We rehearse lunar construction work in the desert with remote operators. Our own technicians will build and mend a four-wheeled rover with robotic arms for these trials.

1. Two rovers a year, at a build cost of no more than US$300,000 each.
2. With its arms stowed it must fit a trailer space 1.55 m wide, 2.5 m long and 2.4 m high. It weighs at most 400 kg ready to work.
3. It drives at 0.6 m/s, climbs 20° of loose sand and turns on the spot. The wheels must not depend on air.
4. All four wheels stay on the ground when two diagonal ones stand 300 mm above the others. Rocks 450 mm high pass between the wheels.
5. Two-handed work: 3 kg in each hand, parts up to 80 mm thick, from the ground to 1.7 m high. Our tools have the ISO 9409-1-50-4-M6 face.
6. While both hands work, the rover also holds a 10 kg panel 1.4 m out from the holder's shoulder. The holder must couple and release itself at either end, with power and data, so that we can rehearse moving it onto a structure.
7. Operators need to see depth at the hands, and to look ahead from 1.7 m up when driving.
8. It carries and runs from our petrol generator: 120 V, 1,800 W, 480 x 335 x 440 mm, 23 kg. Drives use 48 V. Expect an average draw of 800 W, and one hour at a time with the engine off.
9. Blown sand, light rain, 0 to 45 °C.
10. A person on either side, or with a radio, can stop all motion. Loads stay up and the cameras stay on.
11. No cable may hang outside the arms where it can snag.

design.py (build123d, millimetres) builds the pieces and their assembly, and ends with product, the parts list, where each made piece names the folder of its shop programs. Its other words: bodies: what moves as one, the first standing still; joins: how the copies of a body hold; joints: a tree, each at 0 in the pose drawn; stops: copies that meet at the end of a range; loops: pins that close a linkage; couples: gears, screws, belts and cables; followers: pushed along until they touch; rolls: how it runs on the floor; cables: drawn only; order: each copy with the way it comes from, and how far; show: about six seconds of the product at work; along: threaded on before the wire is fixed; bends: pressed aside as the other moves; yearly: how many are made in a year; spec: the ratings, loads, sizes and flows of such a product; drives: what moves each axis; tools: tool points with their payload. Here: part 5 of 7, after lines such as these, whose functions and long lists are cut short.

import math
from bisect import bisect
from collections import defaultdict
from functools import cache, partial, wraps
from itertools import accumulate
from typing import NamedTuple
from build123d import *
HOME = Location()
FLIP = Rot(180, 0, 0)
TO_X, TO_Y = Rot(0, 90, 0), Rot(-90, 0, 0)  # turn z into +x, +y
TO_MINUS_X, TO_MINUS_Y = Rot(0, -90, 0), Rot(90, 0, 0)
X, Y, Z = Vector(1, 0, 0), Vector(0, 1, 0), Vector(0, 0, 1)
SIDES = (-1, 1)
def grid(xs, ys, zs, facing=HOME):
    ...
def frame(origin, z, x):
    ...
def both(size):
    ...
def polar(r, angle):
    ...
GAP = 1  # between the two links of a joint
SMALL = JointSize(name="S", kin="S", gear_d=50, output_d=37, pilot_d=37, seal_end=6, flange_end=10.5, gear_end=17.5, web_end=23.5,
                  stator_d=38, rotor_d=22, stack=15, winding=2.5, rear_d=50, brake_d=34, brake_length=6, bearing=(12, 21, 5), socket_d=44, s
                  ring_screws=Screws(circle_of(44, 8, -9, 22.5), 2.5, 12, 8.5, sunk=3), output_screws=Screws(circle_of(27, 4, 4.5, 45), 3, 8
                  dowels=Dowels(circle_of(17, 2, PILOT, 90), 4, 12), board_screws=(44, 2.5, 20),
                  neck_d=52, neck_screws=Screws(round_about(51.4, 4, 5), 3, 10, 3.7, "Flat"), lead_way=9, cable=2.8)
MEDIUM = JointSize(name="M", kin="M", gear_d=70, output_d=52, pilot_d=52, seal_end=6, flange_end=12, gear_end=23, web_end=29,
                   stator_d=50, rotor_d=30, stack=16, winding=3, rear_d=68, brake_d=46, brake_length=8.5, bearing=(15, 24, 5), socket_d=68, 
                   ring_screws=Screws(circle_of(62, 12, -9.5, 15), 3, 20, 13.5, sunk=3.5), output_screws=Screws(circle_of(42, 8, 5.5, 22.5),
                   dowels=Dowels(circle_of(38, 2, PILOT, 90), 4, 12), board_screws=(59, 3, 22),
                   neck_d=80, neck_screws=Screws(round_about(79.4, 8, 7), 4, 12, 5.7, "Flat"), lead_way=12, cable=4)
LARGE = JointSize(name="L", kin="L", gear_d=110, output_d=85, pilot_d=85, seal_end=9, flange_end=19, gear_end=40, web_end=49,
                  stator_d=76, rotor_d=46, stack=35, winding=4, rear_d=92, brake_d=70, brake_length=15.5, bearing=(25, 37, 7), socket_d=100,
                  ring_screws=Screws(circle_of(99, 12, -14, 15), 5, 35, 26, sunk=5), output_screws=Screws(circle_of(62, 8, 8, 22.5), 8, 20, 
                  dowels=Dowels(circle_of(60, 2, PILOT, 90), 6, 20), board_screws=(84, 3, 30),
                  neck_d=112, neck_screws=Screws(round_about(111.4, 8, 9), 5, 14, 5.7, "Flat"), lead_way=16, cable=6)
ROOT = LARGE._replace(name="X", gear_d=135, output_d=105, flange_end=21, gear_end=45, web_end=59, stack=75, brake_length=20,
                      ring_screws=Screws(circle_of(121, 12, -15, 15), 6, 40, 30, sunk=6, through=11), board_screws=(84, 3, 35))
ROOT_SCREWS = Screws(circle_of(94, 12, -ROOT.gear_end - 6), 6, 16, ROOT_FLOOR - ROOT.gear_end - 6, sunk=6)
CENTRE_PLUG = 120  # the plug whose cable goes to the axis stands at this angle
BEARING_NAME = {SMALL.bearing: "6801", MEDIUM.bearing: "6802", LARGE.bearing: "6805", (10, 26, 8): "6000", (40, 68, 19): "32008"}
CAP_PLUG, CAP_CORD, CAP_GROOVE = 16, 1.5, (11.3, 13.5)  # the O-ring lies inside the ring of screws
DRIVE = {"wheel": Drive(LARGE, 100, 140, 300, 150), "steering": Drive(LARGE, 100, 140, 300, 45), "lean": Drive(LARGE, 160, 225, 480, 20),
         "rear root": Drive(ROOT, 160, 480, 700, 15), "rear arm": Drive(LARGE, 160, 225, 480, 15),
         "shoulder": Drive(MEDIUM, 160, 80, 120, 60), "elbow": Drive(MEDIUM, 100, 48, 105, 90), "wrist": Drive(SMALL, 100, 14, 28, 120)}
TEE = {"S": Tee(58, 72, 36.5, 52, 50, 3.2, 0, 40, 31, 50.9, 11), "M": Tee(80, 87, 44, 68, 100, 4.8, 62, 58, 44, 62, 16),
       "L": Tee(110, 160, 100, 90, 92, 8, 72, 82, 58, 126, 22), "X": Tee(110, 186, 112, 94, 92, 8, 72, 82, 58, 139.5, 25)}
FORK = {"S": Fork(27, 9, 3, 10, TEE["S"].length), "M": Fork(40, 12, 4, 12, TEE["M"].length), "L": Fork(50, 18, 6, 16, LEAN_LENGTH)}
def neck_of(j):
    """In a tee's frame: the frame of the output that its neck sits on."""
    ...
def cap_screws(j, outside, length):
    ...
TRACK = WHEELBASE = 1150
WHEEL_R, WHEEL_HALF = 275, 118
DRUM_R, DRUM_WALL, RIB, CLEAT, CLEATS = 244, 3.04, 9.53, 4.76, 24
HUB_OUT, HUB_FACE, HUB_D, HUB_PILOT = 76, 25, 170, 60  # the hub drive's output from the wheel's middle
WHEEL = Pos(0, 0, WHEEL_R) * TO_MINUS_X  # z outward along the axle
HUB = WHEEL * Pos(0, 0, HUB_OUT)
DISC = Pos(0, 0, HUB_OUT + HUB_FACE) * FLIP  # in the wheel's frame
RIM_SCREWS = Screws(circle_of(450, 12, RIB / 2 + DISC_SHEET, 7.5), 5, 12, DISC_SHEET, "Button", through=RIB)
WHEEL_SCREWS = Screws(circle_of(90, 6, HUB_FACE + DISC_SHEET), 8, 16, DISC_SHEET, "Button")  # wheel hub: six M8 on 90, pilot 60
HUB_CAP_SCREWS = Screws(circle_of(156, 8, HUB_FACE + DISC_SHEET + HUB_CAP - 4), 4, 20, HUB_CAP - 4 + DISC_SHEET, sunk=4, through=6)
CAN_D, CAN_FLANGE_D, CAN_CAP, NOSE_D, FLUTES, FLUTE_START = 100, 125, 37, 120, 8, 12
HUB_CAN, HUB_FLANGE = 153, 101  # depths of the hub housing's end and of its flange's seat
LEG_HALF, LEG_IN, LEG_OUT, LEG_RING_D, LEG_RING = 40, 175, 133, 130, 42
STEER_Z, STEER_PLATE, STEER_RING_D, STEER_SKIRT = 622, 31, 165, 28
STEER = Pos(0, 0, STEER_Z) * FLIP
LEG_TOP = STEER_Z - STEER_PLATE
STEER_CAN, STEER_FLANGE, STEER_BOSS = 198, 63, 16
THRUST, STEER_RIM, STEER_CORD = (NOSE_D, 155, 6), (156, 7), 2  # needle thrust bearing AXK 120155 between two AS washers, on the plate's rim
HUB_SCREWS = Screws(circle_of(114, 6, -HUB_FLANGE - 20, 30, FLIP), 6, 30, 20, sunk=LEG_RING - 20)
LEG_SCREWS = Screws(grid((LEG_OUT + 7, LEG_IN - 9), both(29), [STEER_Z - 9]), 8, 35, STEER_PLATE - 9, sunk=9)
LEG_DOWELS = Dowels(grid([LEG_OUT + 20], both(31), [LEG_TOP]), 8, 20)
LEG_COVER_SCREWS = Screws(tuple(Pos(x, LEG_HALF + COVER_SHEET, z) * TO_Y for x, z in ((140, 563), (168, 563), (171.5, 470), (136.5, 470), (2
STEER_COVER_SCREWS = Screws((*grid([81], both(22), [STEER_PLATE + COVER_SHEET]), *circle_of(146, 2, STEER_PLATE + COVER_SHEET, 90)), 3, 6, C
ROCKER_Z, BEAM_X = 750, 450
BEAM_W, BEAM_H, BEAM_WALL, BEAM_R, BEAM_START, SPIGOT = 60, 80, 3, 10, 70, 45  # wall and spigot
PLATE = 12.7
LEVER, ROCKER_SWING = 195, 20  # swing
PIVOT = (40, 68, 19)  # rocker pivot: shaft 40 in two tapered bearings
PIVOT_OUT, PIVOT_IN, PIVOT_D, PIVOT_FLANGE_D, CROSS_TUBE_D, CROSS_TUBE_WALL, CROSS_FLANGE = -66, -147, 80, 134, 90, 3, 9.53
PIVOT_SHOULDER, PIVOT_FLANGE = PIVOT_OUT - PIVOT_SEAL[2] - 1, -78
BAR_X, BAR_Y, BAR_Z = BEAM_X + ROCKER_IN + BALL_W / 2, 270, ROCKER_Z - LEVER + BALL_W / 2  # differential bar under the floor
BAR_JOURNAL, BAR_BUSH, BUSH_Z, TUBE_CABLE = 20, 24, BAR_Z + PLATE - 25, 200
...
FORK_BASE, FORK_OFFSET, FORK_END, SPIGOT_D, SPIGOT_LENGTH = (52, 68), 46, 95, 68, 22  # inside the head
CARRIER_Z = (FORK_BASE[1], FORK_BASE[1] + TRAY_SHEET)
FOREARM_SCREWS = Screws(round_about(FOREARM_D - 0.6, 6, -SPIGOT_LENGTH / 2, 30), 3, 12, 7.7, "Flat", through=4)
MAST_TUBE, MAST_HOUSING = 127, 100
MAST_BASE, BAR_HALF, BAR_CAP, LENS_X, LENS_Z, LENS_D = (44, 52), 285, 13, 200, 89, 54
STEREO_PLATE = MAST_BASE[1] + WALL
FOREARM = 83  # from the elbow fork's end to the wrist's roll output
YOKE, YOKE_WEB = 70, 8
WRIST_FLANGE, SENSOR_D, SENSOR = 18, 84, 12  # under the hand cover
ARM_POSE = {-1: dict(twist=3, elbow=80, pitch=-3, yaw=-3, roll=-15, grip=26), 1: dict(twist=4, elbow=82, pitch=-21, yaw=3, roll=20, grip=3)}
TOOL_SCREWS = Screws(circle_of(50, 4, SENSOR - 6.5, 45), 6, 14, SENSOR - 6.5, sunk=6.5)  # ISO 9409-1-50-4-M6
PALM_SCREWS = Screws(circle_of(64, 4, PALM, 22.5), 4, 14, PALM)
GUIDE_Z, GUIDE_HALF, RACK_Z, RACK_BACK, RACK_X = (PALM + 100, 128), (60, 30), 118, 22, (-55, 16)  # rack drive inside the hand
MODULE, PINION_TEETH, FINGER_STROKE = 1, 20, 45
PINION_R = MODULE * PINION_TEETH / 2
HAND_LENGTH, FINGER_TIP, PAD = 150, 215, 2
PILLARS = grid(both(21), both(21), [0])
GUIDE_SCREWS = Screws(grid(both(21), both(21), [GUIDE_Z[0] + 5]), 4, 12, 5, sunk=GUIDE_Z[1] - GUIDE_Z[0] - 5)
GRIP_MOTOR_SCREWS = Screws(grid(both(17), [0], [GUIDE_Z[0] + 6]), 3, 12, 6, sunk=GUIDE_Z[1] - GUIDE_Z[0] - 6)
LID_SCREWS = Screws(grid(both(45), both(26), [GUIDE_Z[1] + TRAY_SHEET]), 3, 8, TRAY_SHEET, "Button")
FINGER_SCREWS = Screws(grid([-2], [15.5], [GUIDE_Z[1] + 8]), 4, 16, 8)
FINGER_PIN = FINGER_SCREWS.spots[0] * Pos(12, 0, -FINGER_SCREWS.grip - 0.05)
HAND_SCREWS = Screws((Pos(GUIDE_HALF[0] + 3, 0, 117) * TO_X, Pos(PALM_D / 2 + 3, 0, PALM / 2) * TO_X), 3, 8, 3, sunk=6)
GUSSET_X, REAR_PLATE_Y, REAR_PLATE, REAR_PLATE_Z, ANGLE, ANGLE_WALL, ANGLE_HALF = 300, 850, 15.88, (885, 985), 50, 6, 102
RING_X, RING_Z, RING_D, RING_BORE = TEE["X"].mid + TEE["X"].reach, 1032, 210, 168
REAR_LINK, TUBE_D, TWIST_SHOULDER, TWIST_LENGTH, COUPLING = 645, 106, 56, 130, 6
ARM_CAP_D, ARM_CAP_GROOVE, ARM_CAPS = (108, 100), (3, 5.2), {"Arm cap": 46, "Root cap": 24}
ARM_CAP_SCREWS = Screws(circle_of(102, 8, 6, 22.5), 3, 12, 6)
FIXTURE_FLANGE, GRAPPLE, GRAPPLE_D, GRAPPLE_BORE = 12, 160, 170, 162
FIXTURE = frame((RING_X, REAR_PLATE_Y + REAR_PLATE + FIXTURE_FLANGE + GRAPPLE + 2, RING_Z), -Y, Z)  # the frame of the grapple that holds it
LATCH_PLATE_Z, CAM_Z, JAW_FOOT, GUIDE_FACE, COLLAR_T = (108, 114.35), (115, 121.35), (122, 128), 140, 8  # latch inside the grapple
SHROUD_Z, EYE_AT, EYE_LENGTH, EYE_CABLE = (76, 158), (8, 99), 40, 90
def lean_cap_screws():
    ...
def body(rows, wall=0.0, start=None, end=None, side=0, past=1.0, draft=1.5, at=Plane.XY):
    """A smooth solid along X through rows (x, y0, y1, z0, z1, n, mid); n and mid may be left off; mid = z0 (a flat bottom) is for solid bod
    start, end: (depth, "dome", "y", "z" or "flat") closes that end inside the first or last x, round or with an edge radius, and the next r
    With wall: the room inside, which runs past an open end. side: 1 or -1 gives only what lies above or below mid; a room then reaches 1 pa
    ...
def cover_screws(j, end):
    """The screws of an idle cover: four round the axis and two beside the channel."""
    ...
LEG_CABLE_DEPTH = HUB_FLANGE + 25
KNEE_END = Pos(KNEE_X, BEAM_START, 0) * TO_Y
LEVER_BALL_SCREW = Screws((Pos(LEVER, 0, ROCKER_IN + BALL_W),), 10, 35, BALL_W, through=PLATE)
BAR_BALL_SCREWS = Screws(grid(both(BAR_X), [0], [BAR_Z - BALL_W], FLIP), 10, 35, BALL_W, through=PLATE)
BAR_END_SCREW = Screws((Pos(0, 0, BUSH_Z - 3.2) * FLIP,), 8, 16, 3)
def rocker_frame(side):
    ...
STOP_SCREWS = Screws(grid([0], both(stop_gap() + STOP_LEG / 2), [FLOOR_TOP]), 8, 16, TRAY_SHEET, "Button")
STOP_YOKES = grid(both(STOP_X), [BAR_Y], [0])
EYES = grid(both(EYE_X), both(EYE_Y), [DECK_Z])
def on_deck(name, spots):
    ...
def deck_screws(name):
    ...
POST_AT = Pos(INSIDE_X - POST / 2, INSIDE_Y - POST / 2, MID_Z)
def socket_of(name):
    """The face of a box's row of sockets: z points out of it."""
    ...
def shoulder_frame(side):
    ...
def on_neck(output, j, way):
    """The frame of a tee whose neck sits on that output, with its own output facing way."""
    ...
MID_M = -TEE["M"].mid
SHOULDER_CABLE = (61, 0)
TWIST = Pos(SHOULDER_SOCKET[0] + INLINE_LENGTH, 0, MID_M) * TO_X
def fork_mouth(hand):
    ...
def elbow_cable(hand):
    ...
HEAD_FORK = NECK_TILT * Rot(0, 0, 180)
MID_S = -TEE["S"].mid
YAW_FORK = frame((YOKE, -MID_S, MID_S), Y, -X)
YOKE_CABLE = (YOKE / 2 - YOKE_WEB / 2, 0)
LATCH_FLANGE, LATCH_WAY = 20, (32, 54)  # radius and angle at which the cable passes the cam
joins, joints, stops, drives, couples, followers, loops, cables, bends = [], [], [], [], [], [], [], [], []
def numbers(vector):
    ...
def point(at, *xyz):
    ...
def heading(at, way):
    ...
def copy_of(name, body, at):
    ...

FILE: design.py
class Bench:
    """The steps in which the rover, or a group of it, goes together."""

    def __init__(self, name=None):
        self.name, self.steps = name, []

    def step(self, copies, way, travel):
        self.steps.append({"put": copies, "from": numbers(way), "travel": travel} if self.steps else {"put": copies})

    def come(self, copies, at, way, travel, path):
        if path:
            self.steps.append({"put": copies, "path": [heading(at, move) for move in path]})
        else:
            self.step(copies, heading(at, way), travel)

    def put(self, name, body, at, way=Z, travel=150, path=()):
        """One piece, coming from the way or along the path given in its own frame."""
        copy = copy_of(name, body, at)
        self.come([copy], at, way, travel, path)
        return copy

    def unit(self, parts, at, way=Z, travel=150):
        """The parts (name, body) of one bought unit."""
        copies = [copy_of(name, body, at) for name, body in parts]
        self.step(copies, heading(at, way), travel)
        return copies

    def screw(self, screws, body, at=HOME):
        ways = defaultdict(list)
        for spot in screws.moved(at).spots:
            ways[tuple(heading(spot, Z))].append(copy_of(f"{screws.head} screw M{screws.m:g}x{screws.length:g}", body, spot))
        for way, copies in ways.items():
            self.step(copies, way, screws.length + screws.sunk + 2)

    def dowel(self, dowels, body, at, holder, travel=30):
        """Drives dowels through the piece that slips over them into the copy holder."""
        ways = defaultdict(list)
        for spot in dowels.moved(at).spots:
            ways[tuple(heading(spot, Z))].append(copy := copy_of(f"Pull dowel {dowels.d}x{dowels.length}", body, spot))
            join(copy, holder, "press")
        for way, copies in ways.items():
            self.step(copies, way, travel)

    def group(self, other, at, way=Z, travel=150, path=()):
        self.steps.append({"group": other.name, "steps": other.steps})
        self.come(["@" + other.name], at, way, travel, path)


def join(a, b, how):
    joins.append([a, b, how])


def hinge(name, on, moves, at, span=None, way=Z, **more):
    joints.append({"name": name, "type": "hinge", "on": on, "moves": moves, "at": point(at, 0, 0, 0), "axis": heading(at, way), **({"range": list(span)} if span else {}), **more})


def fit_bearing(bench, sizes, at, inner, outer, way, travel):
    name = f"Bearing {BEARING_NAME[sizes]}"
    return bench.unit([(f"{name} inner ring", inner), (f"{name} outer ring", outer)], at, way, travel)


def fit_joint(name, kind, housing, at, output, fixed, driven, span, depth, way=Z, upside=False):
    """Builds one joint in its housing, on a bench of its own. fixed is the housing's body, driven the body on the gear's output,
    whose frame is output; upside if the housing is the link that moves. span is measured about way, in the joint's frame."""
    bench, drive = Bench(name), DRIVE[kind]
    j, spun, back = drive.size, f"{name} rotor", depth + 5
    n, gear, board = j.name, f"{j.name}{drive.ratio}", at * Pos(0, 0, -j.board_start) * FLIP
    case = nose = bench.put(housing, fixed, at)
    if j is ROOT:
        nose = bench.put("Gear housing", fixed, at, Z, 10)
        bench.screw(ROOT_SCREWS, fixed, at)
    stator = bench.put(f"Stator {n}", fixed, at, -Z, back)
    front = fit_bearing(bench, j.bearing, at * Pos(0, 0, -j.web_end), spun, fixed, -Z, back)
    shaft = bench.put(f"Rotor shaft {n}", spun, at, -Z, back)
    magnets = bench.put(f"Rotor {n}", spun, at, -Z, back)
    rear = fit_bearing(bench, j.bearing, at * Pos(0, 0, -j.shield_start - j.bearing[2]), spun, fixed, -Z, back)
    shield = bench.put(f"Motor shield {n}", fixed, at, -Z, back)
    brake, lining = bench.unit([(f"Brake {n}", fixed), (f"Brake disc {n}", spun)], at, -Z, back)
    spline, cup, wave = (copy_of(f"{part} {gear}", *place) for part, place in (("Circular spline", (fixed, at)), ("Flexspline", (driven, output)), ("Wave generator", (spun, at))))
    bench.step([spline, cup, wave], heading(at, Z), j.gear_end + 5)
    bench.screw(j.ring_screws, fixed, at)
    seal = bench.put(f"Lip seal {n}", fixed, at * Pos(0, 0, -GAP), Z, 12)
    sleeve = bench.put(f"Cable sleeve {n}", driven, at, -Z, back)
    motor_ring = bench.put(f"Motor encoder ring {j.kin}", spun, board, Z, back)
    bench.board = bench.put(f"Servo board {j.kin}", fixed, board, Z, back)
    bush = bench.put(f"Sleeve bush {j.kin}", fixed, board, Z, back)
    bench.screw(j.shield_screws, fixed, at)
    output_ring = bench.put(f"Output encoder ring {j.kin}", driven, board, Z, back)
    for a, b in ((stator, case), (magnets, shaft), (brake, shield), (motor_ring, shaft)):
        join(a, b, "glue")
    for a, b in ((front[0], shaft), (rear[0], shaft), (lining, shaft), (wave, shaft), (front[1], nose), (rear[1], shield), (seal, nose), (sleeve, cup), (bush, bench.board), (output_ring, sleeve)):
        join(a, b, "press")
    hinge(name, *((driven, fixed) if upside else (fixed, driven)), at, span, way)
    hinge(spun, fixed, spun, at * Pos(0, 0, -j.web_end))
    couples.append({"follows": spun, "drive": name, "ratio": drive.ratio * way.Z * (1 if upside else -1), "between": [wave, cup], "unit": True})
    drives.append({"joint": name, "by": [stator, magnets], "rated": drive.rated, "peak": drive.peak, "speed": drive.speed, "brake": True})
    bench.case, bench.cup, bench.size, bench.at, bench.output, bench.fixed, bench.driven = case, cup, j, at, output, fixed, driven
    motor_leads(bench)
    return bench


def fix_output(bench, joint, face):
    """Dowels and screws the link that is on the bench to the gear's output; face: how far that link's far face lies from it."""
    bench.dowel(joint.size.dowels, joint.driven, joint.output, joint.cup, face + joint.size.dowels.length / 2)
    bench.screw(joint.size.outputs(face), joint.driven, joint.output)


def fit_flange(joint):
    joint.put(f"Output flange {joint.size.kin}", joint.driven, joint.output, Z, 20)
    fix_output(joint, joint, joint.size.socket_depth)


def fit_end_cap(joint, name, length):
    at, on_arm = joint.at * Pos(0, 0, -length) * FLIP, name in ARM_CAPS
    cap = Bench(f"{joint.name} cap")
    cap.put(name, joint.fixed, at)
    cap.steps.append({"put": [copy_of("Cap O-ring", joint.fixed, at * Pos(0, 0, -sum(ARM_CAP_GROOVE if on_arm else CAP_GROOVE) / 2))], "in_place": "opened"})
    joint.group(cap, at, Z, 25)
    joint.screw(ARM_CAP_SCREWS if on_arm else cap_screws(LARGE, CAN_D, 0).moved(FLIP), joint.fixed, at)


def fit_bearing_cap(joint):
    j, length = joint.size, FORK[joint.size.name].barrel
    at = joint.at * Pos(0, 0, -length)
    cap = joint.put(f"Bearing cap {j.name}", joint.fixed, at, -Z, 30)
    joint.screw(lean_cap_screws() if j is LARGE else cap_screws(j, TEE[j.name].barrel_d, length), joint.fixed, joint.at)
    joint.idle = fit_bearing(joint, j.bearing, at, joint.driven, joint.fixed, -Z, 20)
    join(joint.idle[1], cap, "press")


def close_fork(bench, joint, fork_copy, cover, cable_end):
    """Screws a fork to the gear's output, and fits the idle pin and its cover."""
    j, f, at = joint.size, FORK[joint.size.name], joint.output
    fix_output(bench, joint, f.drive_face)
    pin = bench.put(f"Idle pin {j.name}", joint.driven, at * Pos(0, 0, f.idle_face + f.cheek - f.floor - 1.5), -Z, 30)
    join(pin, fork_copy, "press")
    join(joint.idle[0], pin, "press")
    bench.put(cover, joint.driven, at, -Z, 10)
    bench.screw(cover_screws(j, cable_end), joint.driven, at)


def tee_joint(before, name, kind, at, output, driven, span, way=Z):
    """A tee with its joint, put on the output flange of the joint before."""
    j = DRIVE[kind].size
    joint = fit_joint(name, kind, f"Tee housing {j.name}", at, output, before.driven, driven, span, TEE[j.name].length, way)
    if j is LARGE:
        finish_large_tee(joint)
    else:
        fit_bearing_cap(joint)
    return joint


def finish_large_tee(joint):
    fit_end_cap(joint, "Root cap" if joint.size is ROOT else "Arm cap", TEE[joint.size.name].length)
    if joint.size is LARGE:
        fit_felt_ring(joint)


def fit_felt_ring(joint):
    join(joint.put("Felt ring", joint.fixed, joint.at, Z, 15), joint.case, "glue")


def seat_neck(bench, joint):
    """Slides a tee onto the flange that is on the bench."""
    bench.group(joint, joint.at, -X, 30)
    bench.screw(joint.size.neck_screws, joint.fixed, joint.at * neck_of(joint.size))


def around(pose, low, high):
    return (low - pose, high - pose)



BEND = 3.1  # radius of every bend, in cable diameters
BUS_S, BUS_M, BUS_L, THIN = SMALL.cable, MEDIUM.cable, LARGE.cable, 2
LOOM_TIE = Pos(FORK_OFFSET, 0, TIE_Z) * Rot(0, 0, 14)
RISER_X = (LEAN * Pos(0, 0, -BELLY_CABLE)).position.X
sockets_used = defaultdict(int)


def way(body, at, *points):
    """Corners of a cable's way, given in the frame at."""
    return [(body, (at * Pos(*p)).position) for p in points]


def cable(d, *runs, finish="black rubber"):
    """Lays a cable along the corners of the runs, and rounds each corner."""
    corners = [corner for run in runs for corner in run]
    legs = [(b[1] - a[1]).normalized() for a, b in zip(corners, corners[1:])]
    through = [(*corners[0], legs[0])]
    for (body, p), before, after in zip(corners[1:], legs, legs[1:]):
        half = math.radians(before.get_angle(after)) / 2
        if half < 0.01:
            through.append((body, p, after))
            continue
        tangent, bulge = BEND * d * math.tan(half), BEND * d * (1 / math.cos(half) - 1)
        through += [(body, p - before * tangent, before), (body, p + (after - before).normalized() * bulge, (before + after).normalized()), (body, p + after * tangent, after)]
    through.append((*corners[-1], legs[-1]))
    apart = [station for station, last in zip(through, [None, *through]) if last is None or (station[1] - last[1]).length > 0.2]
    cables.append({"d": d, "finish": finish, "through": [[body, numbers(p), numbers(towards)] for body, p, towards in apart]})


def plugs(j):
    """Where the four plugs stand on a servo board, in the joint's frame."""
    return {"rim": (j.notch - 4.75, 0), "centre": polar(6 * j.cable, CENTRE_PLUG), "motor": (0, -0.3 * j.rear_d), "brake": (j.notch + (3 if j.cable > 3 else 0), j.lead_way + (1 if j.cable > 3 else 0))}


def inside(joint, *points):
    return way(joint.fixed, joint.at, *points)


def rim_plug(joint, aside=0):
    j = joint.size
    return inside(joint, (plugs(j)["rim"][0] + 3.25, aside, -j.board_end - min(1.2 * j.cable, 5)))


def motor_leads(joint):
    """Three phases and the brake's pair, up through the slot in shield and board."""
    j, y = joint.size, joint.size.lead_way / 2 - 0.4
    phases, pair, x = 0.55 * j.cable, 0.4 * j.cable, j.notch + 0.75 * j.cable
    for d, side, plug, start in ((phases, -1, "motor", (j.stator_d / 2 - max(2, phases), j.stator_end + j.winding)), (pair, 1, "brake", (j.brake_d / 2, j.brake_start + 2))):
        lane, top = side * (y - d / 2 - 0.3 * j.cable), -j.board_end - (1.85 if j is SMALL else 2.2) * d
        cable(d, inside(joint, (start[0], lane, -start[1]), (x, lane, -start[1] - 1.3 * j.cable), (x, lane, top), (plugs(j)[plug][0] + 3 * (side < 0), plugs(j)[plug][1], top + 0.5 * d)))


def by_sleeve(joint):
    """From the centre plug through the cable sleeve to the output's face."""
    j = joint.size
    top = -j.board_end - 2.3 - 1.5 * j.cable
    return inside(joint, (*plugs(j)["centre"], -j.board_end - 2.2), (*polar(4.7 * j.cable, CENTRE_PLUG), top), (0, 0, top)) + way(joint.driven, joint.at, (0, 0, -j.seal_end))


def by_window(joint):
    """From the rim plug through a tee's window to the axis of its neck; a root joint's board lies behind the neck, so its lead runs forward through the slot first."""
    j, t = joint.size, TEE[joint.size.name]
    if j is ROOT:
        return inside(joint, (39, 0, -j.board_end), (39, 0, -151), (78, 0, -t.mid))
    return rim_plug(joint) + inside(joint, *{"S": [(42, 0, -t.mid)], "M": [(64, 0, -t.mid)], "L": [(58, 0, -122.5), (80, 0, -t.mid)]}[j.name])


def by_idle_pin(joint, end):
    """From the centre plug through the idle pin, and along the cheek's channel to its end."""
    j = joint.size
    floor = FORK[j.name].idle_face + j.cable / 2 + 0.1
    return inside(joint, (*plugs(j)["centre"], -j.board_end - 0.9 * j.cable), (0, 0, -j.board_end - 2.8 - j.cable / 2)) + way(joint.driven, joint.output, (0, 0, floor), (*end, floor))


def from_behind(joint, depth):
    """Along the axis into a housing's open end, to the rim plug."""
    return inside(joint, (0, 0, -depth)) + rim_plug(joint)


def socket(name, index=0):
    """The next free socket of a box in the chassis."""
    _, _, _, on, spots = EQUIPMENT[name]
    sockets_used[name, index] += 1
    k = sockets_used[name, index]
    pitch = {"Fuse block": 9, "Charger": 10, "Contactor": 12, "Supply fuses": 10}.get(name, 7)
    return SHELVES[on] * Pos(*spots[index]) * socket_of(name) * Pos(-24 * k if name == "Battery" else (-1) ** k * (k // 2) * pitch, 0, 0)


def rising(at, height):
    """From a socket that faces up, to the height of the harness."""
    return way("chassis", HOME, at.position, (at.position.X, at.position.Y, height))


def chassis(*points):
    return way("chassis", HOME, *points)


def leg_cables(corner, steering, hub):
    side, end, middle = math.copysign(1, corner.position.X), math.copysign(1, corner.position.Y), (LEG_IN + LEG_OUT) / 2
    lane, turn = 4 * end, side * (TUBE_CABLE + 4 * end)
    cable(BUS_L, rising(socket("Fuse block"), ROCKER_Z), chassis((turn, 100, ROCKER_Z), (turn, lane, ROCKER_Z), (side * (INSIDE_X - 60), lane, ROCKER_Z)),
          way(steering.fixed, HOME, (side * BEAM_X, lane, ROCKER_Z), (side * BEAM_X, corner.position.Y, ROCKER_Z)), inside(steering, (62, 0, STEER_Z - ROCKER_Z)), rim_plug(steering))
    drop, level = LEG_CABLE_DEPTH - HUB_OUT, LEG_TOP + 10
    cable(BUS_L, by_sleeve(steering), way(steering.driven, corner, (0, 0, level), (middle, 0, level), (middle, 0, 432), (drop, 0, 369), (drop, 0, WHEEL_R + 44)), rim_plug(hub))


def to_column(side, height):
    """From the fuse block round the battery, through the front wall and up the spine."""
    x, z = 3.4 * side, FRONT_CABLE[1]
    return rising(socket("Fuse block"), 730) + chassis((262 + x, 95, 730), (262 + x, 50, z), (262 + x, -385 - x, z), (x, -385 - x, z), (x, -461, z), (side * 38, -461, 800), (side * 38, -461, 1050),
                                                       (side * 50, -461, 1084), (side * 50, -461, height))


def torso_cables(lean, pan):
    cable(5, to_column(-1, 1200), chassis((-50, -515, 1200), (-30, -515, 1200)))
    for switch, lane in zip(LIMIT_SWITCHES, (-35, -32)):
        y, z = SPINE_FACE - 17, switch.position.Z
        cable(3, chassis((-14, y, z), (lane, y, z), (lane, y, 1090), (-42, y, 1150 + lane), (-42, y, 1185 + lane), (-42, -505, 1185 + lane), (-30, -505, 1185 + lane)))
    x, z = RIB_CABLE
    loop = chassis((75, -505, 1130), (75, -505, 1040)) + way("carriage", HOME, (75, -505, 780), (75, -548, 780), (75, -548, z), (x, -548, z), (x, LEAN_Y + LEAN_CABLE[1], z))
    cable(BUS_L, to_column(1, 1130), loop, by_idle_pin(lean, LEAN_CABLE)[::-1])
    cable(BUS_L, rim_plug(lean), way("torso", HOME, (RISER_X, LEAN_Y, LEAN_Z + 44), (RISER_X, LEAN_Y, FRAME_RIB - SPLITTER[2])))
    cable(BUS_M, up_the_frame(0), way("torso", HOME, (0, NECK_Y, 1090)), from_behind(pan, INLINE_LENGTH + 25))


def up_the_frame(lane):
    return way("torso", HOME, (RISER_X, LEAN_Y + lane, FRAME_RIB + SPLITTER[2]), (RISER_X, LEAN_Y + lane, 1090))


def arm_cables(side, pitch, roll, twist, elbow, wrist, tilt, yaw, palm):
    cable(BUS_M, up_the_frame(4.3 * side), way("torso", HOME, (6 * side, LEAN_Y + 4.3 * side, 1090), (6 * side, SHOULDER_Y, SHOULDER_Z)), rim_plug(pitch))
    cable(BUS_M, by_sleeve(pitch), by_window(roll)[::-1])
    cable(BUS_M, by_idle_pin(roll, SHOULDER_CABLE), way(roll.driven, roll.output, (*SHOULDER_CABLE, MID_M - 10)), rim_plug(twist))
    cable(BUS_M, by_sleeve(twist), by_window(elbow)[::-1])
    end = elbow_cable(-side)
    cable(BUS_S, by_idle_pin(elbow, end), way(elbow.driven, elbow.output, (*end, MID_M - 10)), from_behind(wrist, 95))
    cable(BUS_S, by_sleeve(wrist), by_window(tilt)[::-1])
    hole = (YOKE / 2 - 2, 0)
    cable(BUS_S, by_idle_pin(tilt, hole), way(tilt.driven, tilt.output, (YOKE / 2, 0, MID_S - 8)), way(yaw.driven, yaw.output, (YOKE / 2, 0, MID_S - 8)), by_idle_pin(yaw, hole)[::-1])
    cable(BUS_S, by_window(yaw), way(yaw.fixed, palm, (0, 0, GUIDE_Z[0] - 30)))
    cable(1.4, way(yaw.fixed, palm, (6, 0, -4), (3.5, 0, -1), (3.5, 0, GUIDE_Z[0] - 30)))

def head_cables(pan, tilt, mast, nod, bar):
    head, (_, port), level = partial(way, "head", HEAD), CAMERA_HUB[0], sum(FORK_BASE) / 2
    cable(BUS_M, by_sleeve(pan), by_window(tilt)[::-1])
    cable(BUS_M, by_idle_pin(tilt, elbow_cable(1)), way("head", HEAD_FORK, (*elbow_cable(1), MID_M - 2.2)), head((port, -2.2, level)))
    cable(BUS_M, head((port, 2.2, level), (FORK_OFFSET, 2.2, level)), from_behind(mast, MAST_HOUSING))
    cable(BUS_M, by_sleeve(mast), by_window(nod)[::-1])
    backs = [at * Pos(0, 0, -CAMERA[2]) for cameras in HEAD_CAMERAS.values() for at in cameras] + [Pos(NOSE, 0, 10) * TO_X]
    for back, lane in zip(backs, (0, -24, 24, 6, -16, 16, -6)):
        clear = (back * Pos(0, 0, -13)).position
        cable(THIN, head(back.position, clear, *[(86, lane, 6)] * (clear.Z < 0 or clear.X > 130), (84 if clear.Z < 40 else 96, lane, 45), (-34, lane, 45), (-34, lane, CARRIER_Z[0] - CAMERA_HUB[2])))
    tied = way("head", HEAD * LOOM_TIE, *((-INLINE_D / 2 - LOOM_D / 2 - 0.25, 0, z) for z in (-12, 52)))
    cable(LOOM_D, head((*LOOM_HOLE, CARRIER_Z[0]), (*LOOM_HOLE, 125)), tied, way("mast head", bar, (-20, -178, -72)), way(nod.driven, bar, (0, -186, -4), (0, LOOM_EXIT, 36), (0, LOOM_EXIT, STEREO_PLATE + 16)))
    for side in SIDES:
        cable(5, way(nod.driven, bar, (0, LOOM_EXIT + 3 * side, STEREO_PLATE + 16), (0, LOOM_EXIT + 3 * side, LENS_Z + 6), (-18, side * LENS_X, LENS_Z + 6), (10, side * LENS_X, LENS_Z + 6)))


def grapple_cables(joint, at, owner):
    """The bus goes through to the socket; the latch motor's lead branches off there, and the cameras' leads end at the motor."""
    at_angle = lambda r, z, turn=0: (*polar(r, LATCH_WAY[1] + turn), z)
    cable(BUS_L, by_sleeve(joint), way(owner, at, (0, 0, 20), at_angle(LATCH_WAY[0], 36), at_angle(LATCH_WAY[0], 121), at_angle(10, GUIDE_FACE - 2)))
    cable(3, way(owner, at, at_angle(14, GUIDE_FACE - 2, 120), at_angle(LATCH_WAY[0], 122, 120), at_angle(LATCH_WAY[0], 60, 120), at_angle(20, 60, 120)))
    for side in SIDES:
        x, y = EYE_AT[0], side * EYE_AT[1]
        cable(THIN, way(owner, at, (x, y, SHROUD_Z[1] - EYE_LENGTH), (x, y, EYE_CABLE), (x, side * 18.4, EYE_CABLE)))


def fitting_lead(joint, spot):
    cable(3, way(joint.fixed, spot, (0, 0, -18), (0, 0, -32)), inside(joint, (20, 8, -TWIST_LENGTH - 20)), rim_plug(joint, 6))


def rear_arm_cables(j1, j2, j3, j4, j5, j6, j7, elbow):
    x, z = REAR_CABLE
    behind, beside = REAR_PLATE_Y - 25, GUSSET_X - PLATE / 2 - BUS_L
    cable(BUS_L, rising(socket("Fuse block"), z), chassis((x, 390, z), (x, CHASSIS_Y + 70, z), (beside, 570, REAR_PLATE_Z[0] + 8), (beside, behind - 30, REAR_PLATE_Z[0] + 8), (RING_X, behind, RING_Z)),
          way("chassis", FIXTURE, (0, 0, GRAPPLE + 14)))
    cable(BUS_L, by_window(j1), by_sleeve(j2)[::-1])
    cable(BUS_L, by_window(j2), by_sleeve(j3)[::-1])
    cable(BUS_L, from_behind(j3, TWIST_LENGTH + 60)[::-1], by_window(j4)[::-1])
    cable(BUS_L, by_sleeve(j4), way(j4.driven, elbow, (0, 0, -TEE["L"].mid)), from_behind(j5, TWIST_LENGTH + 60))
    cable(BUS_L, by_sleeve(j5), by_window(j6)[::-1])
    cable(BUS_L, by_sleeve(j6), by_window(j7)[::-1])


def link(d, a, b, height, finish="black rubber"):
    """A lead between two boxes on the trays."""
    cable(d, rising(socket(*a), height), rising(socket(*b), height)[::-1], finish=finish)


def chassis_cables():
    red, earth = "red rubber", "#9ab828 plastic"
    minus, plus = socket("Battery").position, socket("Battery").position
    stud = lambda y: way("chassis", MAIN_SWITCH, (-10, y, -45), (-10, y, -45 - 45))
    level = MAIN_SWITCH.position.Z + 10
    cable(10, chassis(plus, (plus.X, -85, plus.Z), (235, -85, plus.Z)), way("chassis", MAIN_SWITCH, (12, 0, -127), (12, 0, -45)), finish=red)
    cable(10, stud(10), rising(socket("Contactor"), level)[::-1], finish=red)
    cable(8, stud(-10), rising(socket("Supply fuses"), level)[::-1], finish=red)
    cable(10, chassis(minus, (minus.X, 42, minus.Z), (minus.X + 20, 100, 770)), rising(socket("Fuse block"), 770)[::-1])
    link(10, ("Contactor", 0), ("Contactor", 1), 715, red)
    link(10, ("Contactor", 1), ("Fuse block",), 715, red)
    link(8, ("Fuse block",), ("Supply fuses",), 690)
    leads = {5: (("Supply fuses", "Converter 24 V"), ("Converter 24 V", "Load fuses")),
             4: (("Supply fuses", "Converter 12 V"), ("Supply fuses", "Network switch"), ("Converter 12 V", "Load fuses"), ("Load fuses", "Motion computer"), ("Load fuses", "Vision computer"),
                 ("Load fuses", "Stop relay"), ("Load fuses", "Radio"), ("Radio", "Stop relay"), ("Radio", "Network switch"), ("Motion computer", "Network switch"),
                 ("Vision computer", "Network switch"), ("Motion computer", "Fuse block"), ("Network switch", "Fuse block"))}
    for d, pairs in leads.items():
        for k, (a, b) in enumerate(pairs):
            link(d, (a,), (b,), 708 + 6 * (k % 6))
    for index in (0, 1):
        link(3, ("Stop relay",), ("Contactor", index), 700 + 4 * index)
    for name, x in (("Load fuses", 70), ("Motion computer", -70)):
        start = socket("Inertial sensor")
        cable(3, rising(start, 660), chassis((x, 70, 660), (x, 70, 700)), rising(socket(name), 700)[::-1])
    for button in STOP_BUTTONS.values():
        cable(4, way("chassis", button, (0, 0, -45), (0, 0, -80)), rising(socket("Stop relay"), button.position.Z)[::-1])
    cable(3, way("chassis", FAN, (40, 40, -40), (40, 40, -65)), chassis((297, 60, 650), (297, 60, 740)), rising(socket("Load fuses"), 740)[::-1])
    for antenna in ANTENNAS:
        cable(5, way("chassis", antenna, (0, 0, -12), (0, 0, -95)), rising(socket("Radio"), DECK_Z - 95)[::-1])
    for side in SIDES:
        x, z = side * LAMP_X, LAMP_CABLE[1]
        gland = way("chassis", Pos(x, 0, 0) * LAMP, (0, -26, 22))
        cable(4, rising(socket("Load fuses"), 786), chassis((x, 100, 786), (x, 40, z), (x, -CHASSIS_Y - 22, z)), gland)

    def under_floor(name, x, lane=0):
        start = socket(name).position
        return chassis(start, (start.X, FLOOR_CABLE[1] + lane, start.Z), (x, FLOOR_CABLE[1] + lane, start.Z))

    (x, y), top = FLOOR_CABLE, GLAND.position
    lugs = {name: (at * Pos(16, 0, 1.2)).position for name, (at, _) in EARTH_LUGS.items()}
    terminal = lambda aside: (SHELVES["Belly"] * Pos(*EQUIPMENT["Charger"][4][0]) * socket_of("Charger") * Pos(aside, 0, 0)).position
    for name, end in (("Floor", terminal(-50)), ("Belly pan", terminal(-56))):
        lug = lugs[name]
        cable(2.5, chassis(lug, (end.X, lug.Y, lug.Z), (end.X, lug.Y, end.Z), end), finish=earth)
    lug, end = lugs["Deck"], terminal(50)
    cable(2.5, chassis(lug, (lug.X + 20, lug.Y, lug.Z), (lug.X + 20, lug.Y, 780), (-x, y - 6, 700), (-x, y - 6, end.Z), (end.X, y - 6, end.Z), end), finish=earth)
    cable(8, way("chassis", GENERATOR, (207, -20, 345), (262, -20, 350), (300, 20, 300), (262, 120, 4.5)), chassis((40, 40, DECK_Z + 4.5), (0, 120, DECK_Z + 52), (top.X, top.Y, DECK_Z + 52), (top.X, top.Y, 790), (-x, y + 2, 690)),
          under_floor("Charger", -x, 2)[::-1])
    cable(5, under_floor("Braking resistor", x, 4.5)[:2], chassis((x, y + 4.5, FLOOR_Z - 15), (x, y + 4.5, 696)), rising(socket("Fuse block"), 696)[::-1])
    cable(6, under_floor("Charger", x, -3), chassis((x, y - 3, 704)), rising(socket("Supply fuses"), 704)[::-1], finish=red)


def fit_earth_lug(bench, name, sheet):
    """With every clinch nut of that sheet."""
    for at in clinch_nuts(name):
        join(bench.put("Clinch nut", "chassis", at, Z, 5), sheet, "press")
    bench.put("Earth lug", "chassis", EARTH_LUGS[name][0], Z, 5)
    bench.screw(EARTH_SCREW, "chassis", EARTH_LUGS[name][0])


def build_chassis(rover):
    post = Pos(0, BAR_Y, 0)
    fit_earth_lug(rover, "Floor", rover.put("Floor", "chassis", HOME))
    rover.put("Keel", "chassis", HOME)
    rover.screw(KEEL_SCREWS, "chassis")
    rover.put("Bar post", "chassis", post)
    rover.screw(BAR_POST_SCREWS, "chassis", post)
    build_differential(rover)
    for shelf_name, at in SHELVES.items():
        bench = Bench(shelf_name) if shelf_name in TRAYS else rover
        if shelf_name in TRAYS:
            bench.put(shelf_name, "chassis", at)
            bench.step([copy_of("Tray mount", "chassis", at * spot) for spot in MOUNT_SPOTS], -Z, 10)
            bench.screw(TRAY_SCREWS, "chassis", at)
        for name, (*_, on, spots) in EQUIPMENT.items():
            for xy in spots * (on == shelf_name):
                bench.put(name, "chassis", at * Pos(*xy))
                bench.screw(ear_screws(name), "chassis", at * Pos(*xy))
        if shelf_name in TRAYS:
            rover.group(bench, at)
            rover.screw(MOUNT_SCREWS, "chassis", at)
    rover.step([copy_of("Grommet 22x3", "chassis", Pos(x, FLOOR_CABLE[1], FLOOR_TOP)) for x in both(FLOOR_CABLE[0])], Z, 10)

    box, axle, turns = Bench("box"), Bench("cross tube"), (HOME, Rot(0, 0, 180))
    tube = axle.put("Cross tube", "chassis", Pos(0, 0, ROCKER_Z) * TO_X)
    join(axle.put("Keel hanger", "chassis", HANGER, Z, INSIDE_X + 20), tube, "weld")  # TIG fillets
    for side in SIDES:
        join(axle.put("Cross tube flange", "chassis", rocker_frame(side), Z, 20), tube, "weld")
    box.put("Left wall", "chassis", HOME)
    box.group(axle, HOME, -X, 20)
    box.step([copy_of("Deck beam", "chassis", Pos(0, y, 0)) for y in both(BEAM_Y)], Z, 80)
    box.put("Right wall", "chassis", turns[1], X, 20)
    for turn in turns:
        box.screw(DECK_BEAM_SCREWS, "chassis", turn)
        for at in (POST_AT, Pos(0, 0, MID_Z) * FLIP * Pos(0, 0, -MID_Z) * POST_AT):
            box.put("Corner post", "chassis", turn * at, -X, 20)
        box.screw(POST_SIDE_SCREWS, "chassis", turn)
    for name, turn, bar_x, (x_hole, z_hole) in (("Rear wall", turns[0], REAR_BAR_X, REAR_CABLE), ("Front wall", turns[1], FRONT_BAR_X, FRONT_CABLE)):
        box.put(name, "chassis", turn, Y, 20)
        box.put("Grommet 22x5", "chassis", turn * Pos(x_hole, CHASSIS_Y, z_hole) * TO_Y, Z, 12)
        box.screw(POST_END_SCREWS, "chassis", turn)
        for x in both(bar_x):
            box.put("Backing bar", "chassis", turn * Pos(x, 0, 0), -Y, 20)
            box.screw(BACKING_SCREWS, "chassis", turn * Pos(x, 0, 0))
    box.step([copy_of("Grommet 12x5", "chassis", at) for at in grid(both(LAMP_X), [-CHASSIS_Y], [LAMP_CABLE[1]], TO_MINUS_Y)], -Y, 12)
    for at in STOP_BUTTONS.values():
        box.put("Stop button", "chassis", at, Z, 60)
        box.put("Stop button nut", "chassis", at, -Z, 50)
    for name, at, screws in (("Main switch", MAIN_SWITCH, SWITCH_SCREWS), ("Filter fan", FAN, VENT_SCREWS), ("Exit filter", EXIT_FILTER, VENT_SCREWS)):
        box.put(name, "chassis", at, Z, 60)
        box.screw(screws, "chassis", at)
    rover.group(box, HOME, Z, 280)
    for screws in (*map(twice, FLOOR_SCREWS), HANGER_SCREWS, *backing_screws(0)):
        rover.screw(screws, "chassis")
    pan = Bench("belly pan")
    fit_earth_lug(pan, "Belly pan", pan.put("Belly pan", "chassis", HOME))
    rover.group(pan, HOME, -Z, 80)
    rover.screw(BELLY_SCREWS, "chassis")
    for side in SIDES:
        lamp, at = Bench(f"lamp {side}"), Pos(side * LAMP_X, 0, 0)
        lamp.put("Lamp bracket", "chassis", at)
        lamp.put("Work lamp", "chassis", at * LAMP, -Y, 20)
        lamp.screw(LAMP_SCREWS, "chassis", at * LAMP)
        rover.group(lamp, at, -Y, 30)
        rover.screw(LAMP_BRACKET_SCREWS, "chassis", at)


def build_deck(rover, name):
    deck, eyes = Bench(name), on_deck(name, EYES)
    sheet = deck.put(name, "chassis", HOME)
    if name == "Deck":
        fit_earth_lug(deck, name, sheet)
        join(rover.put("Seam seal", "chassis", Pos(0, BEAM_Y, DECK_Z), Z, 10), "Deck beam-2", "glue")
    for at in on_deck(name, (GLAND, *ANTENNAS)):
        deck.put("Cable gland" if at is GLAND else "Antenna", "chassis", at, Z, 20)
        deck.put("Lock nut", "chassis", at, -Z, 15)
    bolts = [copy_of("Eye bolt", "chassis", eye * Rot(0, 0, 90 + GENERATOR.orientation.Z)) for eye in eyes]
    deck.step(bolts, Z, 25)
    deck.step([copy_of("Eye nut", "chassis", eye * Pos(0, 0, -TRAY_SHEET) * FLIP) for eye in eyes], -Z, 30)
    rover.group(deck, HOME, path=((TRAY_LIP + 2) * Z, 9 * Y, 40 * Z))  # up until its lips are free, then away from the column's screws
    for screws in deck_screws(name):
        rover.screw(screws, "chassis")
    strap_eyes.append(bolts[0])


strap_eyes = []


def build_corner(rocker, name, corner, rocker_body):
    """Steering unit, wheel bracket, hub drive and wheel of one corner."""
    steer, hub, bracket, spin = corner * STEER, corner * HUB, f"{name} bracket", f"{name} wheel"
    unit = fit_joint(f"{name} steering", "steering", "Steering housing", steer, steer, rocker_body, bracket, (-90, 90), STEER_CAN, -Z)
    fit_end_cap(unit, "Drive cap", STEER_CAN)
    skirt = Bench(f"{name} skirt")
    join(skirt.put("Steering skirt", rocker_body, steer), unit.case, "glue")
    skirt.steps.append({"put": [copy_of("Skirt O-ring", rocker_body, steer * Pos(0, 0, -STEER_RIM[1] / 2))], "in_place": "opened"})
    unit.group(skirt, steer, Z, 40)
    unit.unit([("Thrust bearing", rocker_body), ("Thrust washer", bracket)], steer, Z, 30)
    unit.put("Steering plate", bracket, steer, Z, 40)
    fix_output(unit, unit, STEER_BOSS)
    unit.put("Steering cover", bracket, steer, Z, 10)
    unit.screw(STEER_COVER_SCREWS, bracket, steer)
    leg = Bench(f"{name} leg")
    leg.dowel(LEG_DOWELS, bracket, corner, leg.put("Wheel leg", bracket, corner))
    unit.group(leg, corner, -Z, 20)
    unit.screw(LEG_SCREWS, bracket, corner)
    unit.put("Leg cover", bracket, corner, Y, 10)
    unit.screw(LEG_COVER_SCREWS, bracket, corner)
    drive = fit_joint(spin, "wheel", "Hub housing", hub, hub, bracket, spin, None, HUB_CAN, Z if corner.position.X > 0 else -Z)
    fit_end_cap(drive, "Drive cap", HUB_CAN)
    drive.put("Wheel hub", spin, hub, Z, 20)
    fix_output(drive, drive, HUB_FACE + 2)
    unit.group(drive, hub, Z, 110)
    unit.screw(HUB_SCREWS, bracket, hub)
    rocker.group(unit, corner, -X, 45)

    wheel, at = Bench(f"{name} rim"), corner * WHEEL
    rib = wheel.put("Wheel rib", spin, at)
    drums = [wheel.put("Wheel drum", spin, at * turn, Z, 20) for turn in (HOME, FLIP)]
    cleats = [wheel.put("Cleat", spin, at * Rot(0, 0, 360 * k / CLEATS), X, 40) for k in range(CLEATS)]
    for drum in drums:  # TIG stitches
        join(drum, rib, "weld")
    for cleat in cleats:
        for drum in drums:
            join(cleat, drum, "weld")
    for drum, turn in zip(drums, (HOME, FLIP)):
        join(wheel.put("Rim bead", spin, at * turn, Z, 12), drum, "weld")
    wheel.put("Wheel disc", spin, at * DISC, -Z, 130)
    wheel.screw(RIM_SCREWS, spin, at)
    treads.append([spin, rib])
    leg_cables(corner, unit, drive)
    return unit.case, (wheel, hub, spin)


treads = []


def build_differential(rover):
    bar, bar_at = Bench("differential"), Pos(0, BAR_Y, 0)
    beam = bar.put("Differential bar", "differential bar", bar_at)
    join(bar.put("Bar bush", "differential bar", bar_at, Z, 20), beam, "press")
    rover.group(bar, HOME, -Z, 30)
    rover.put("Bar washer", "chassis", bar_at, -Z, 10)
    rover.screw(BAR_END_SCREW, "chassis", bar_at)
    for at in STOP_YOKES:
        yoke = rover.put("Stop yoke", "chassis", at, -Z, 40)
        rover.screw(STOP_SCREWS, "chassis", at)
    swing = both(round(BAR_SWING, 2))
    hinge("differential", "chassis", "differential bar", bar_at * Pos(0, 0, BAR_Z), swing)
    stops.extend({"joint": "differential", "at": angle, "between": [beam, yoke]} for angle in swing)


def build_legs(rover):
    for side, word in zip(SIDES, ("right", "left")):
        at, rocker, link = rocker_frame(side), f"{word} rocker", f"{word} rod"
        pivot = Bench(f"{word} pivot")
        housing = pivot.put("Pivot housing", "chassis", at)
        outer = fit_bearing(pivot, PIVOT, at * Pos(0, 0, PIVOT_SHOULDER - PIVOT[2]), rocker, "chassis", Z, 40)
        inner = fit_bearing(pivot, PIVOT, at * Pos(0, 0, PIVOT_IN), rocker, "chassis", -Z, 30)
        seal = pivot.put("Pivot seal", "chassis", at * Pos(0, 0, PIVOT_OUT), Z, 15)
        shaft = pivot.put("Rocker shaft", rocker, at, Z, 110)
        pivot.put("Pivot nut", rocker, at * Pos(0, 0, PIVOT_IN), -Z, 20)
        for a, b in ((outer[1], housing), (inner[1], housing), (outer[0], shaft), (inner[0], shaft), (seal, housing)):
            join(a, b, "press")
        rover.group(pivot, at, Z, 80)
        rover.screw(PIVOT_SCREWS, "chassis", at)
        rover.put("Rocker lever", rocker, at, Z, 40)
        hinge(rocker, "chassis", rocker, at, both(ROCKER_SWING), side * Z, holds_by="load")

        rod_bench, low = Bench(link), ROCKER_Z - LEVER
        ends = frame((side * BAR_X, 0, low), X, Y), frame((side * BAR_X, BAR_Y, low), Z, -Y)
        rod_bench.put("Differential rod", link, Pos(side * BAR_X, BAR_Y / 2, low) * TO_Y)
        for end, ball_body in zip(ends, (rocker, "differential bar")):
            rod_bench.unit([("Rod end", link), ("Rod end ball", ball_body)], end, -X, 20)
        rover.group(rod_bench, HOME, side * X, 50)
        rover.screw(LEVER_BALL_SCREW, rocker, at)
        rover.screw(BAR_BALL_SCREWS._replace(spots=[BAR_BALL_SCREWS.spots[side > 0]]), "differential bar", Pos(0, BAR_Y, 0))
        joints.append({"name": link, "type": "ball", "on": rocker, "moves": link, "at": point(ends[0], 0, 0, 0), "axis": [0, 1, 0], "range": {"tilt": [-25, 25], "lean": [-25, 25], "turn": [0, 0]}})  # the rod can also roll a little on its balls
        loops.append({"between": [link, "differential bar"], "at": point(ends[1], 0, 0, 0), "axis": [0, 0, 1], "type": "ball"})

        legs = Bench(f"{word} legs")
        middle = legs.put("Rocker hub", rocker, at)
        wheels = []
        for end, place in zip(SIDES, ("front", "rear")):
            corner = Pos(side * TRACK / 2, end * WHEELBASE / 2, 0) * Rot(0, 0, 180 * (side > 0))
            beam_at = frame((side * BEAM_X, end * BEAM_START, ROCKER_Z), end * Y, X)
            knee = corner * Pos(0, 0, ROCKER_Z) * Rot(180 * (side * end < 0), 0, 0)
            tube = legs.put("Leg beam", rocker, beam_at, Z, SPIGOT + 5)
            legs.screw(BEAM_SCREWS, rocker, beam_at)
            for spigot in (middle, legs.put("Knee", rocker, knee, -Y, SPIGOT + 5)):  # epoxy takes up the spigots' play
                join(tube, spigot, "glue")
            legs.screw(BEAM_SCREWS, rocker, knee * KNEE_END)
            stub, wheel = build_corner(legs, f"{place} {word}", corner, rocker)
            wheels.append(wheel)
            legs.dowel(KNEE_DOWELS, rocker, knee, stub, 20)
            legs.screw(KNEE_SCREWS, rocker, knee)
        rover.group(legs, at, Z, 40)
        rover.screw(ROCKER_SCREWS, rocker, at)
        rover.put("Rocker cap", rocker, at, Z, 10)
        rover.screw(ROCKER_CAP_SCREWS, rocker, at)
        for wheel, hub, spin in wheels:
            rover.group(wheel, hub, Z, 240)
            rover.screw(WHEEL_SCREWS, spin, hub)
            rover.put("Hub cap", spin, hub, Z, 20)
            rover.screw(HUB_CAP_SCREWS, spin, hub)


COUPLING_TURN = Rot(0, 0, 180)  # its screws face the column's open front


def build_column(rover):
    column, spin = Bench("column"), "lift screw"
    column.put("Column spine", "chassis", HOME)
    for at in LIMIT_SWITCHES:
        column.put("Limit switch", "chassis", at, Z, 20)
        column.screw(LIMIT_SCREWS, "chassis", at)
    for x in both(RAIL_X):
        column.put("Rail", "chassis", Pos(x, 0, 0), -Y, 40)
        column.screw(RAIL_SCREWS, "chassis", Pos(x, 0, 0))
    for at in sorted(BLOCKS, key=lambda at: at.position.Z):
        column.put("Rail block", "carriage", at, Z, RAIL_Z[1] + 30 - at.position.Z)
    carriage = column.put("Carriage", "carriage", HOME, -Y, 20)
    for at in BLOCKS:
        column.screw(BLOCK_SCREWS, "carriage", at)
    screw, nut = column.unit([("Ball screw", spin), ("Ball nut", "carriage")], SCREW_AXIS, -Z, 220)
    column.screw(NUT_SCREWS, "carriage")
    foot = Bench("column foot")
    plate = foot.put("Column foot", "chassis", HOME)
    low = fit_bearing(foot, (10, 26, 8), SCREW_AXIS * Pos(0, 0, SPINE_Z[0] - 8), spin, "chassis", Z, 15)
    buffers = [foot.put("Buffer", "chassis", BUFFERS[0], Z, 15)]
    column.group(foot, HOME, -Z, 20)
    column.screw(column_end_screws(0), "chassis")
    head = Bench("lift bracket")
    bracket = head.put("Lift bracket", "chassis", HOME)
    buffers.append(head.put("Buffer", "chassis", BUFFERS[1], Z, 15))
    support, collar = copy_of("Screw support", "chassis", SCREW_AXIS), copy_of("Screw support bearing", spin, SCREW_AXIS)
    head.come([support, collar], HOME, None, None, (20 * Z, -80 * Y))
    head.screw(SUPPORT_SCREWS, "chassis")
    column.group(head, HOME, Z, 80)
    column.dowel(BRACKET_DOWELS, "chassis", HOME, bracket)
    column.screw(BRACKET_SCREWS, "chassis")
    coupling = column.put("Coupling", spin, SCREW_AXIS * COUPLING_TURN, Z, 60)
    motor, shaft = column.unit([("Lift motor", "chassis"), ("Lift motor shaft", spin)], SCREW_AXIS, Z, 40)
    column.screw(LIFT_MOTOR_SCREWS, "chassis")
    column.screw(COUPLING_SCREWS, spin, SCREW_AXIS * COUPLING_TURN)
    column.put("Column top", "chassis", HOME, Z, 20)
    column.screw(column_end_screws(1), "chassis")
    for side in SIDES:
        for z in STAY_Z:
            column.put("Cover stay", "chassis", Pos(side * (COLUMN_X - SPINE_RIB / 2), 0, z), side * X, 20)
    column.screw(STAY_SCREWS, "chassis")
    for a, b, how in ((low[1], plate, "press"), (low[0], screw, "press"), (collar, screw, "press"), (coupling, screw, "clamp"), (coupling, shaft, "clamp")):
        join(a, b, how)
    rover.group(column, HOME, -Y, 30)
    rover.screw(COLUMN_SCREWS, "chassis")

    def brushed(name, *edges):
        """A sheet with a brush behind each edge (x, the way it points)."""
        bench = Bench(name)
        sheet = bench.put(name, "chassis", HOME)
        for x, towards in edges:
            brush = bench.put("Slot brush left" if towards > 0 else "Slot brush right", "chassis", Pos(x, COLUMN_FRONT, 0), Y, 10)
            join(brush, sheet, "glue")
            bends.append([brush, carriage])
        return bench

    rover.group(brushed("Slot strip", *((side * STRIP_HALF, side) for side in SIDES)), HOME, -Y, 20)
    rover.screw(STRIP_SCREWS, "chassis")
    for side, word in zip(SIDES, ("right", "left")):
        rover.group(brushed(f"Column cover {word}", (side * SLOT_HALF, -side)), HOME, side * X, 60)
        rover.screw(column_cover_screws(side, COVER_Z), "chassis")
    rover.put("Cross plate", "carriage", HOME, -Y, 20)
    rover.screw(CROSS_PLATE_SCREWS, "carriage")
    stops.extend({"joint": "lift", "at": round(end, 2), "between": [carriage, buffer]} for end, buffer in zip(LIFT_TRAVEL, buffers))
    joints.append({"name": "lift", "type": "slide", "on": "chassis", "moves": "carriage", "at": [RAIL_X, SPINE_FACE - RAIL_H, BLOCK_Z[0]], "axis": [0, 0, 1], "range": numbers(LIFT_TRAVEL)})
    hinge(spin, "chassis", spin, SCREW_AXIS * Pos(0, 0, SUPPORT_Z))
    couples.append({"follows": spin, "drive": "lift", "ratio": -360 / SCREW_LEAD, "between": [screw, nut], "unit": True})
    drives.append({"joint": "lift", "by": [motor, shaft], "rated": 1400, "peak": 3000, "speed": 50, "brake": True})

def build_gripper(word, at, hand, grip):
    bench, drive, pinion_body = Bench(f"{word} rack drive"), f"{word} gripper", f"{word} pinion"
    turn = Rot(0, 0, -math.degrees(grip / PINION_R))
    bench.put("Rack guide", hand, at)
    motor, shaft = bench.unit([("Grip motor", hand), ("Grip motor shaft", pinion_body)], at, -Z, 30)
    bench.screw(GRIP_MOTOR_SCREWS, hand, at)
    pinion = bench.put("Grip pinion", pinion_body, at * turn, Z, 20)
    join(pinion, shaft, "press")
    hinge(pinion_body, hand, pinion_body, at * Pos(0, 0, RACK_Z))
    drives.append({"joint": drive, "by": [motor, shaft], "rated": 100, "peak": 200, "speed": 25, "brake": True})  # the worm locks, in place of a brake

    def finish(arm):
        arm.group(bench, at, Z, 50)
        arm.screw(GUIDE_SCREWS, hand, at)
        fingers = [(name, at * Rot(0, 0, a) * Pos(grip, 0, 0)) for name, a in ((drive, 0), (f"{word} thumb", 180))]
        racks = [arm.put("Grip rack", name, place, Z, 20) for name, place in fingers]
        for (name, place), rack in zip(fingers, racks):
            join(arm.put("Dowel 3x8", name, place * FINGER_PIN * Pos(0, 0, -4), Z, 10), rack, "press")
        arm.put("Rack lid", hand, at, Z, 10)
        arm.screw(LID_SCREWS, hand, at)
        for name, place in fingers:
            finger = arm.put("Finger", name, place, Z, 20)
            arm.screw(FINGER_SCREWS, name, place)
            joints.append({"name": name, "type": "slide", "on": hand, "moves": name, "at": point(place, -grip, 16, RACK_Z + 5), "axis": heading(place, X), "range": list(around(grip, 0, FINGER_STROKE))})
            join(arm.put("Finger pad", name, place, Z, 45), finger, "glue")
        couples.append({"follows": pinion_body, "drive": drive, "ratio": -math.degrees(1 / PINION_R), "between": [pinion, racks[0]]})
        couples.append({"follows": f"{word} thumb", "drive": pinion_body, "ratio": -math.radians(PINION_R), "between": [racks[1], pinion]})
        for a in (0, 180):
            arm.put("Hand cover", hand, at * Rot(0, 0, a), X, 80)
            arm.screw(HAND_SCREWS, hand, at * Rot(0, 0, a))
        tools.append({"on": racks[0].replace("Grip rack", "Finger"), "at": point(at, 0, 0, FINGER_TIP - 15), "payload_kg": 3})

    return finish


tools = []


def build_arm(torso, side, word):
    pose, name = ARM_POSE[side], lambda part: f"{word} {part}"
    pitch_at = shoulder_frame(side)
    roll_at = on_neck(pitch_at, MEDIUM, -Y)
    shoulder = frame(roll_at.position, -Y, -Z)
    twist_at = shoulder * TWIST
    elbow_at = on_neck(twist_at, MEDIUM, Vector(heading(Rot(0, 0, side * pose["twist"]), -side * X)))
    elbow = elbow_at * Rot(0, 0, 180 + side * pose["elbow"])
    wrist_at = elbow * fork_mouth(-side) * Pos(0, 0, FOREARM)
    tilt_at = on_neck(wrist_at, SMALL, Vector(heading(wrist_at * Rot(0, 0, pose["roll"]), side * X)))
    yoke = tilt_at * Rot(0, 0, 180 - pose["pitch"])
    yaw_at = yoke * YAW_FORK * Rot(0, 0, 180 + pose["yaw"])
    flange = yaw_at * neck_of(SMALL) * FLIP
    sensor = flange * Pos(0, 0, WRIST_FLANGE)
    palm, hand = sensor * Pos(0, 0, SENSOR), name("hand")

    pitch = fit_joint(name("shoulder pitch"), "shoulder", "Shoulder drum", pitch_at, roll_at * neck_of(MEDIUM), "torso", name("shoulder"), (-150, 150), DRUM_LENGTH, -side * Z)
    fit_flange(pitch)
    torso.group(pitch, pitch_at, Z, 20)
    torso.screw(DRUM_SCREWS, "torso", pitch_at)

    def finish(rover):
        roll = tee_joint(pitch, name("shoulder roll"), "shoulder", roll_at, shoulder, name("upper arm"), (-10, 120), side * Z)
        seat_neck(rover, roll)
        close_fork(rover, roll, rover.put("Shoulder fork", roll.driven, shoulder, X, 90), "Shoulder cover", SHOULDER_CABLE)
        twist = fit_joint(name("arm twist"), "elbow", "Twist housing", twist_at, elbow_at * neck_of(MEDIUM), roll.driven, name("elbow link"), (-150, 150), INLINE_LENGTH)
        fit_flange(twist)
        rover.group(twist, twist_at, Z, 35)
        rover.screw(INLINE_SCREWS, roll.driven, twist_at)

        arm = Bench(name("forearm"))
        bend = tee_joint(twist, name("elbow"), "elbow", elbow_at, elbow, name("forearm"), around(pose["elbow"], 0, 135), side * Z)
        arm.group(bend, elbow_at)
        close_fork(arm, bend, arm.put(f"Elbow fork {word}", bend.driven, elbow, X, 100), f"Elbow cover {word}", elbow_cable(-side))
        wrist = fit_joint(name("wrist roll"), "wrist", "Forearm", wrist_at, tilt_at * neck_of(SMALL), bend.driven, name("wrist"), (-150, 150), FOREARM + SPIGOT_LENGTH)
        fit_flange(wrist)
        arm.group(wrist, wrist_at, Z, 30)
        arm.screw(FOREARM_SCREWS, bend.driven, elbow * fork_mouth(-side))
        tilt = tee_joint(wrist, name("wrist pitch"), "wrist", tilt_at, yoke, name("yoke"), around(pose["pitch"], -90, 90), -Z)
        seat_neck(arm, tilt)
        cross = arm.put("Wrist yoke", tilt.driven, yoke, X, 65)
        close_fork(arm, tilt, cross, "Wrist cover", YOKE_CABLE)
        yaw = fit_joint(name("wrist yaw"), "wrist", "Tee housing S", yaw_at, yoke * YAW_FORK, hand, tilt.driven, around(pose["yaw"], -45, 45), TEE["S"].length, upside=True)
        fit_bearing_cap(yaw)
        arm.group(yaw, yoke, X, 65)
        close_fork(arm, yaw, cross, "Wrist cover", YOKE_CABLE)
        tool_flange = arm.put("Wrist flange", hand, flange, Z, 15)
        arm.screw(SMALL.neck_screws, hand, flange * FLIP)
        join(arm.put("Dowel 6x12", hand, sensor * Pos(25, 0, -7), Z, 15), tool_flange, "press")
        arm.put("Force sensor", hand, sensor, Z, 15)
        arm.screw(TOOL_SCREWS, hand, sensor)
        arm.put("Palm", hand, palm, Z, 10)
        arm.screw(PALM_SCREWS, hand, palm)
        arm.step([copy_of("Pillar", hand, palm * spot) for spot in PILLARS], heading(palm, Z), 10)
        build_gripper(word, palm, hand, pose["grip"])(arm)
        rover.group(arm, twist_at, Z, 25)
        rover.screw(MEDIUM.neck_screws, twist.driven, twist.output)
        arm_cables(side, pitch, roll, twist, bend, wrist, tilt, yaw, palm)

    return finish
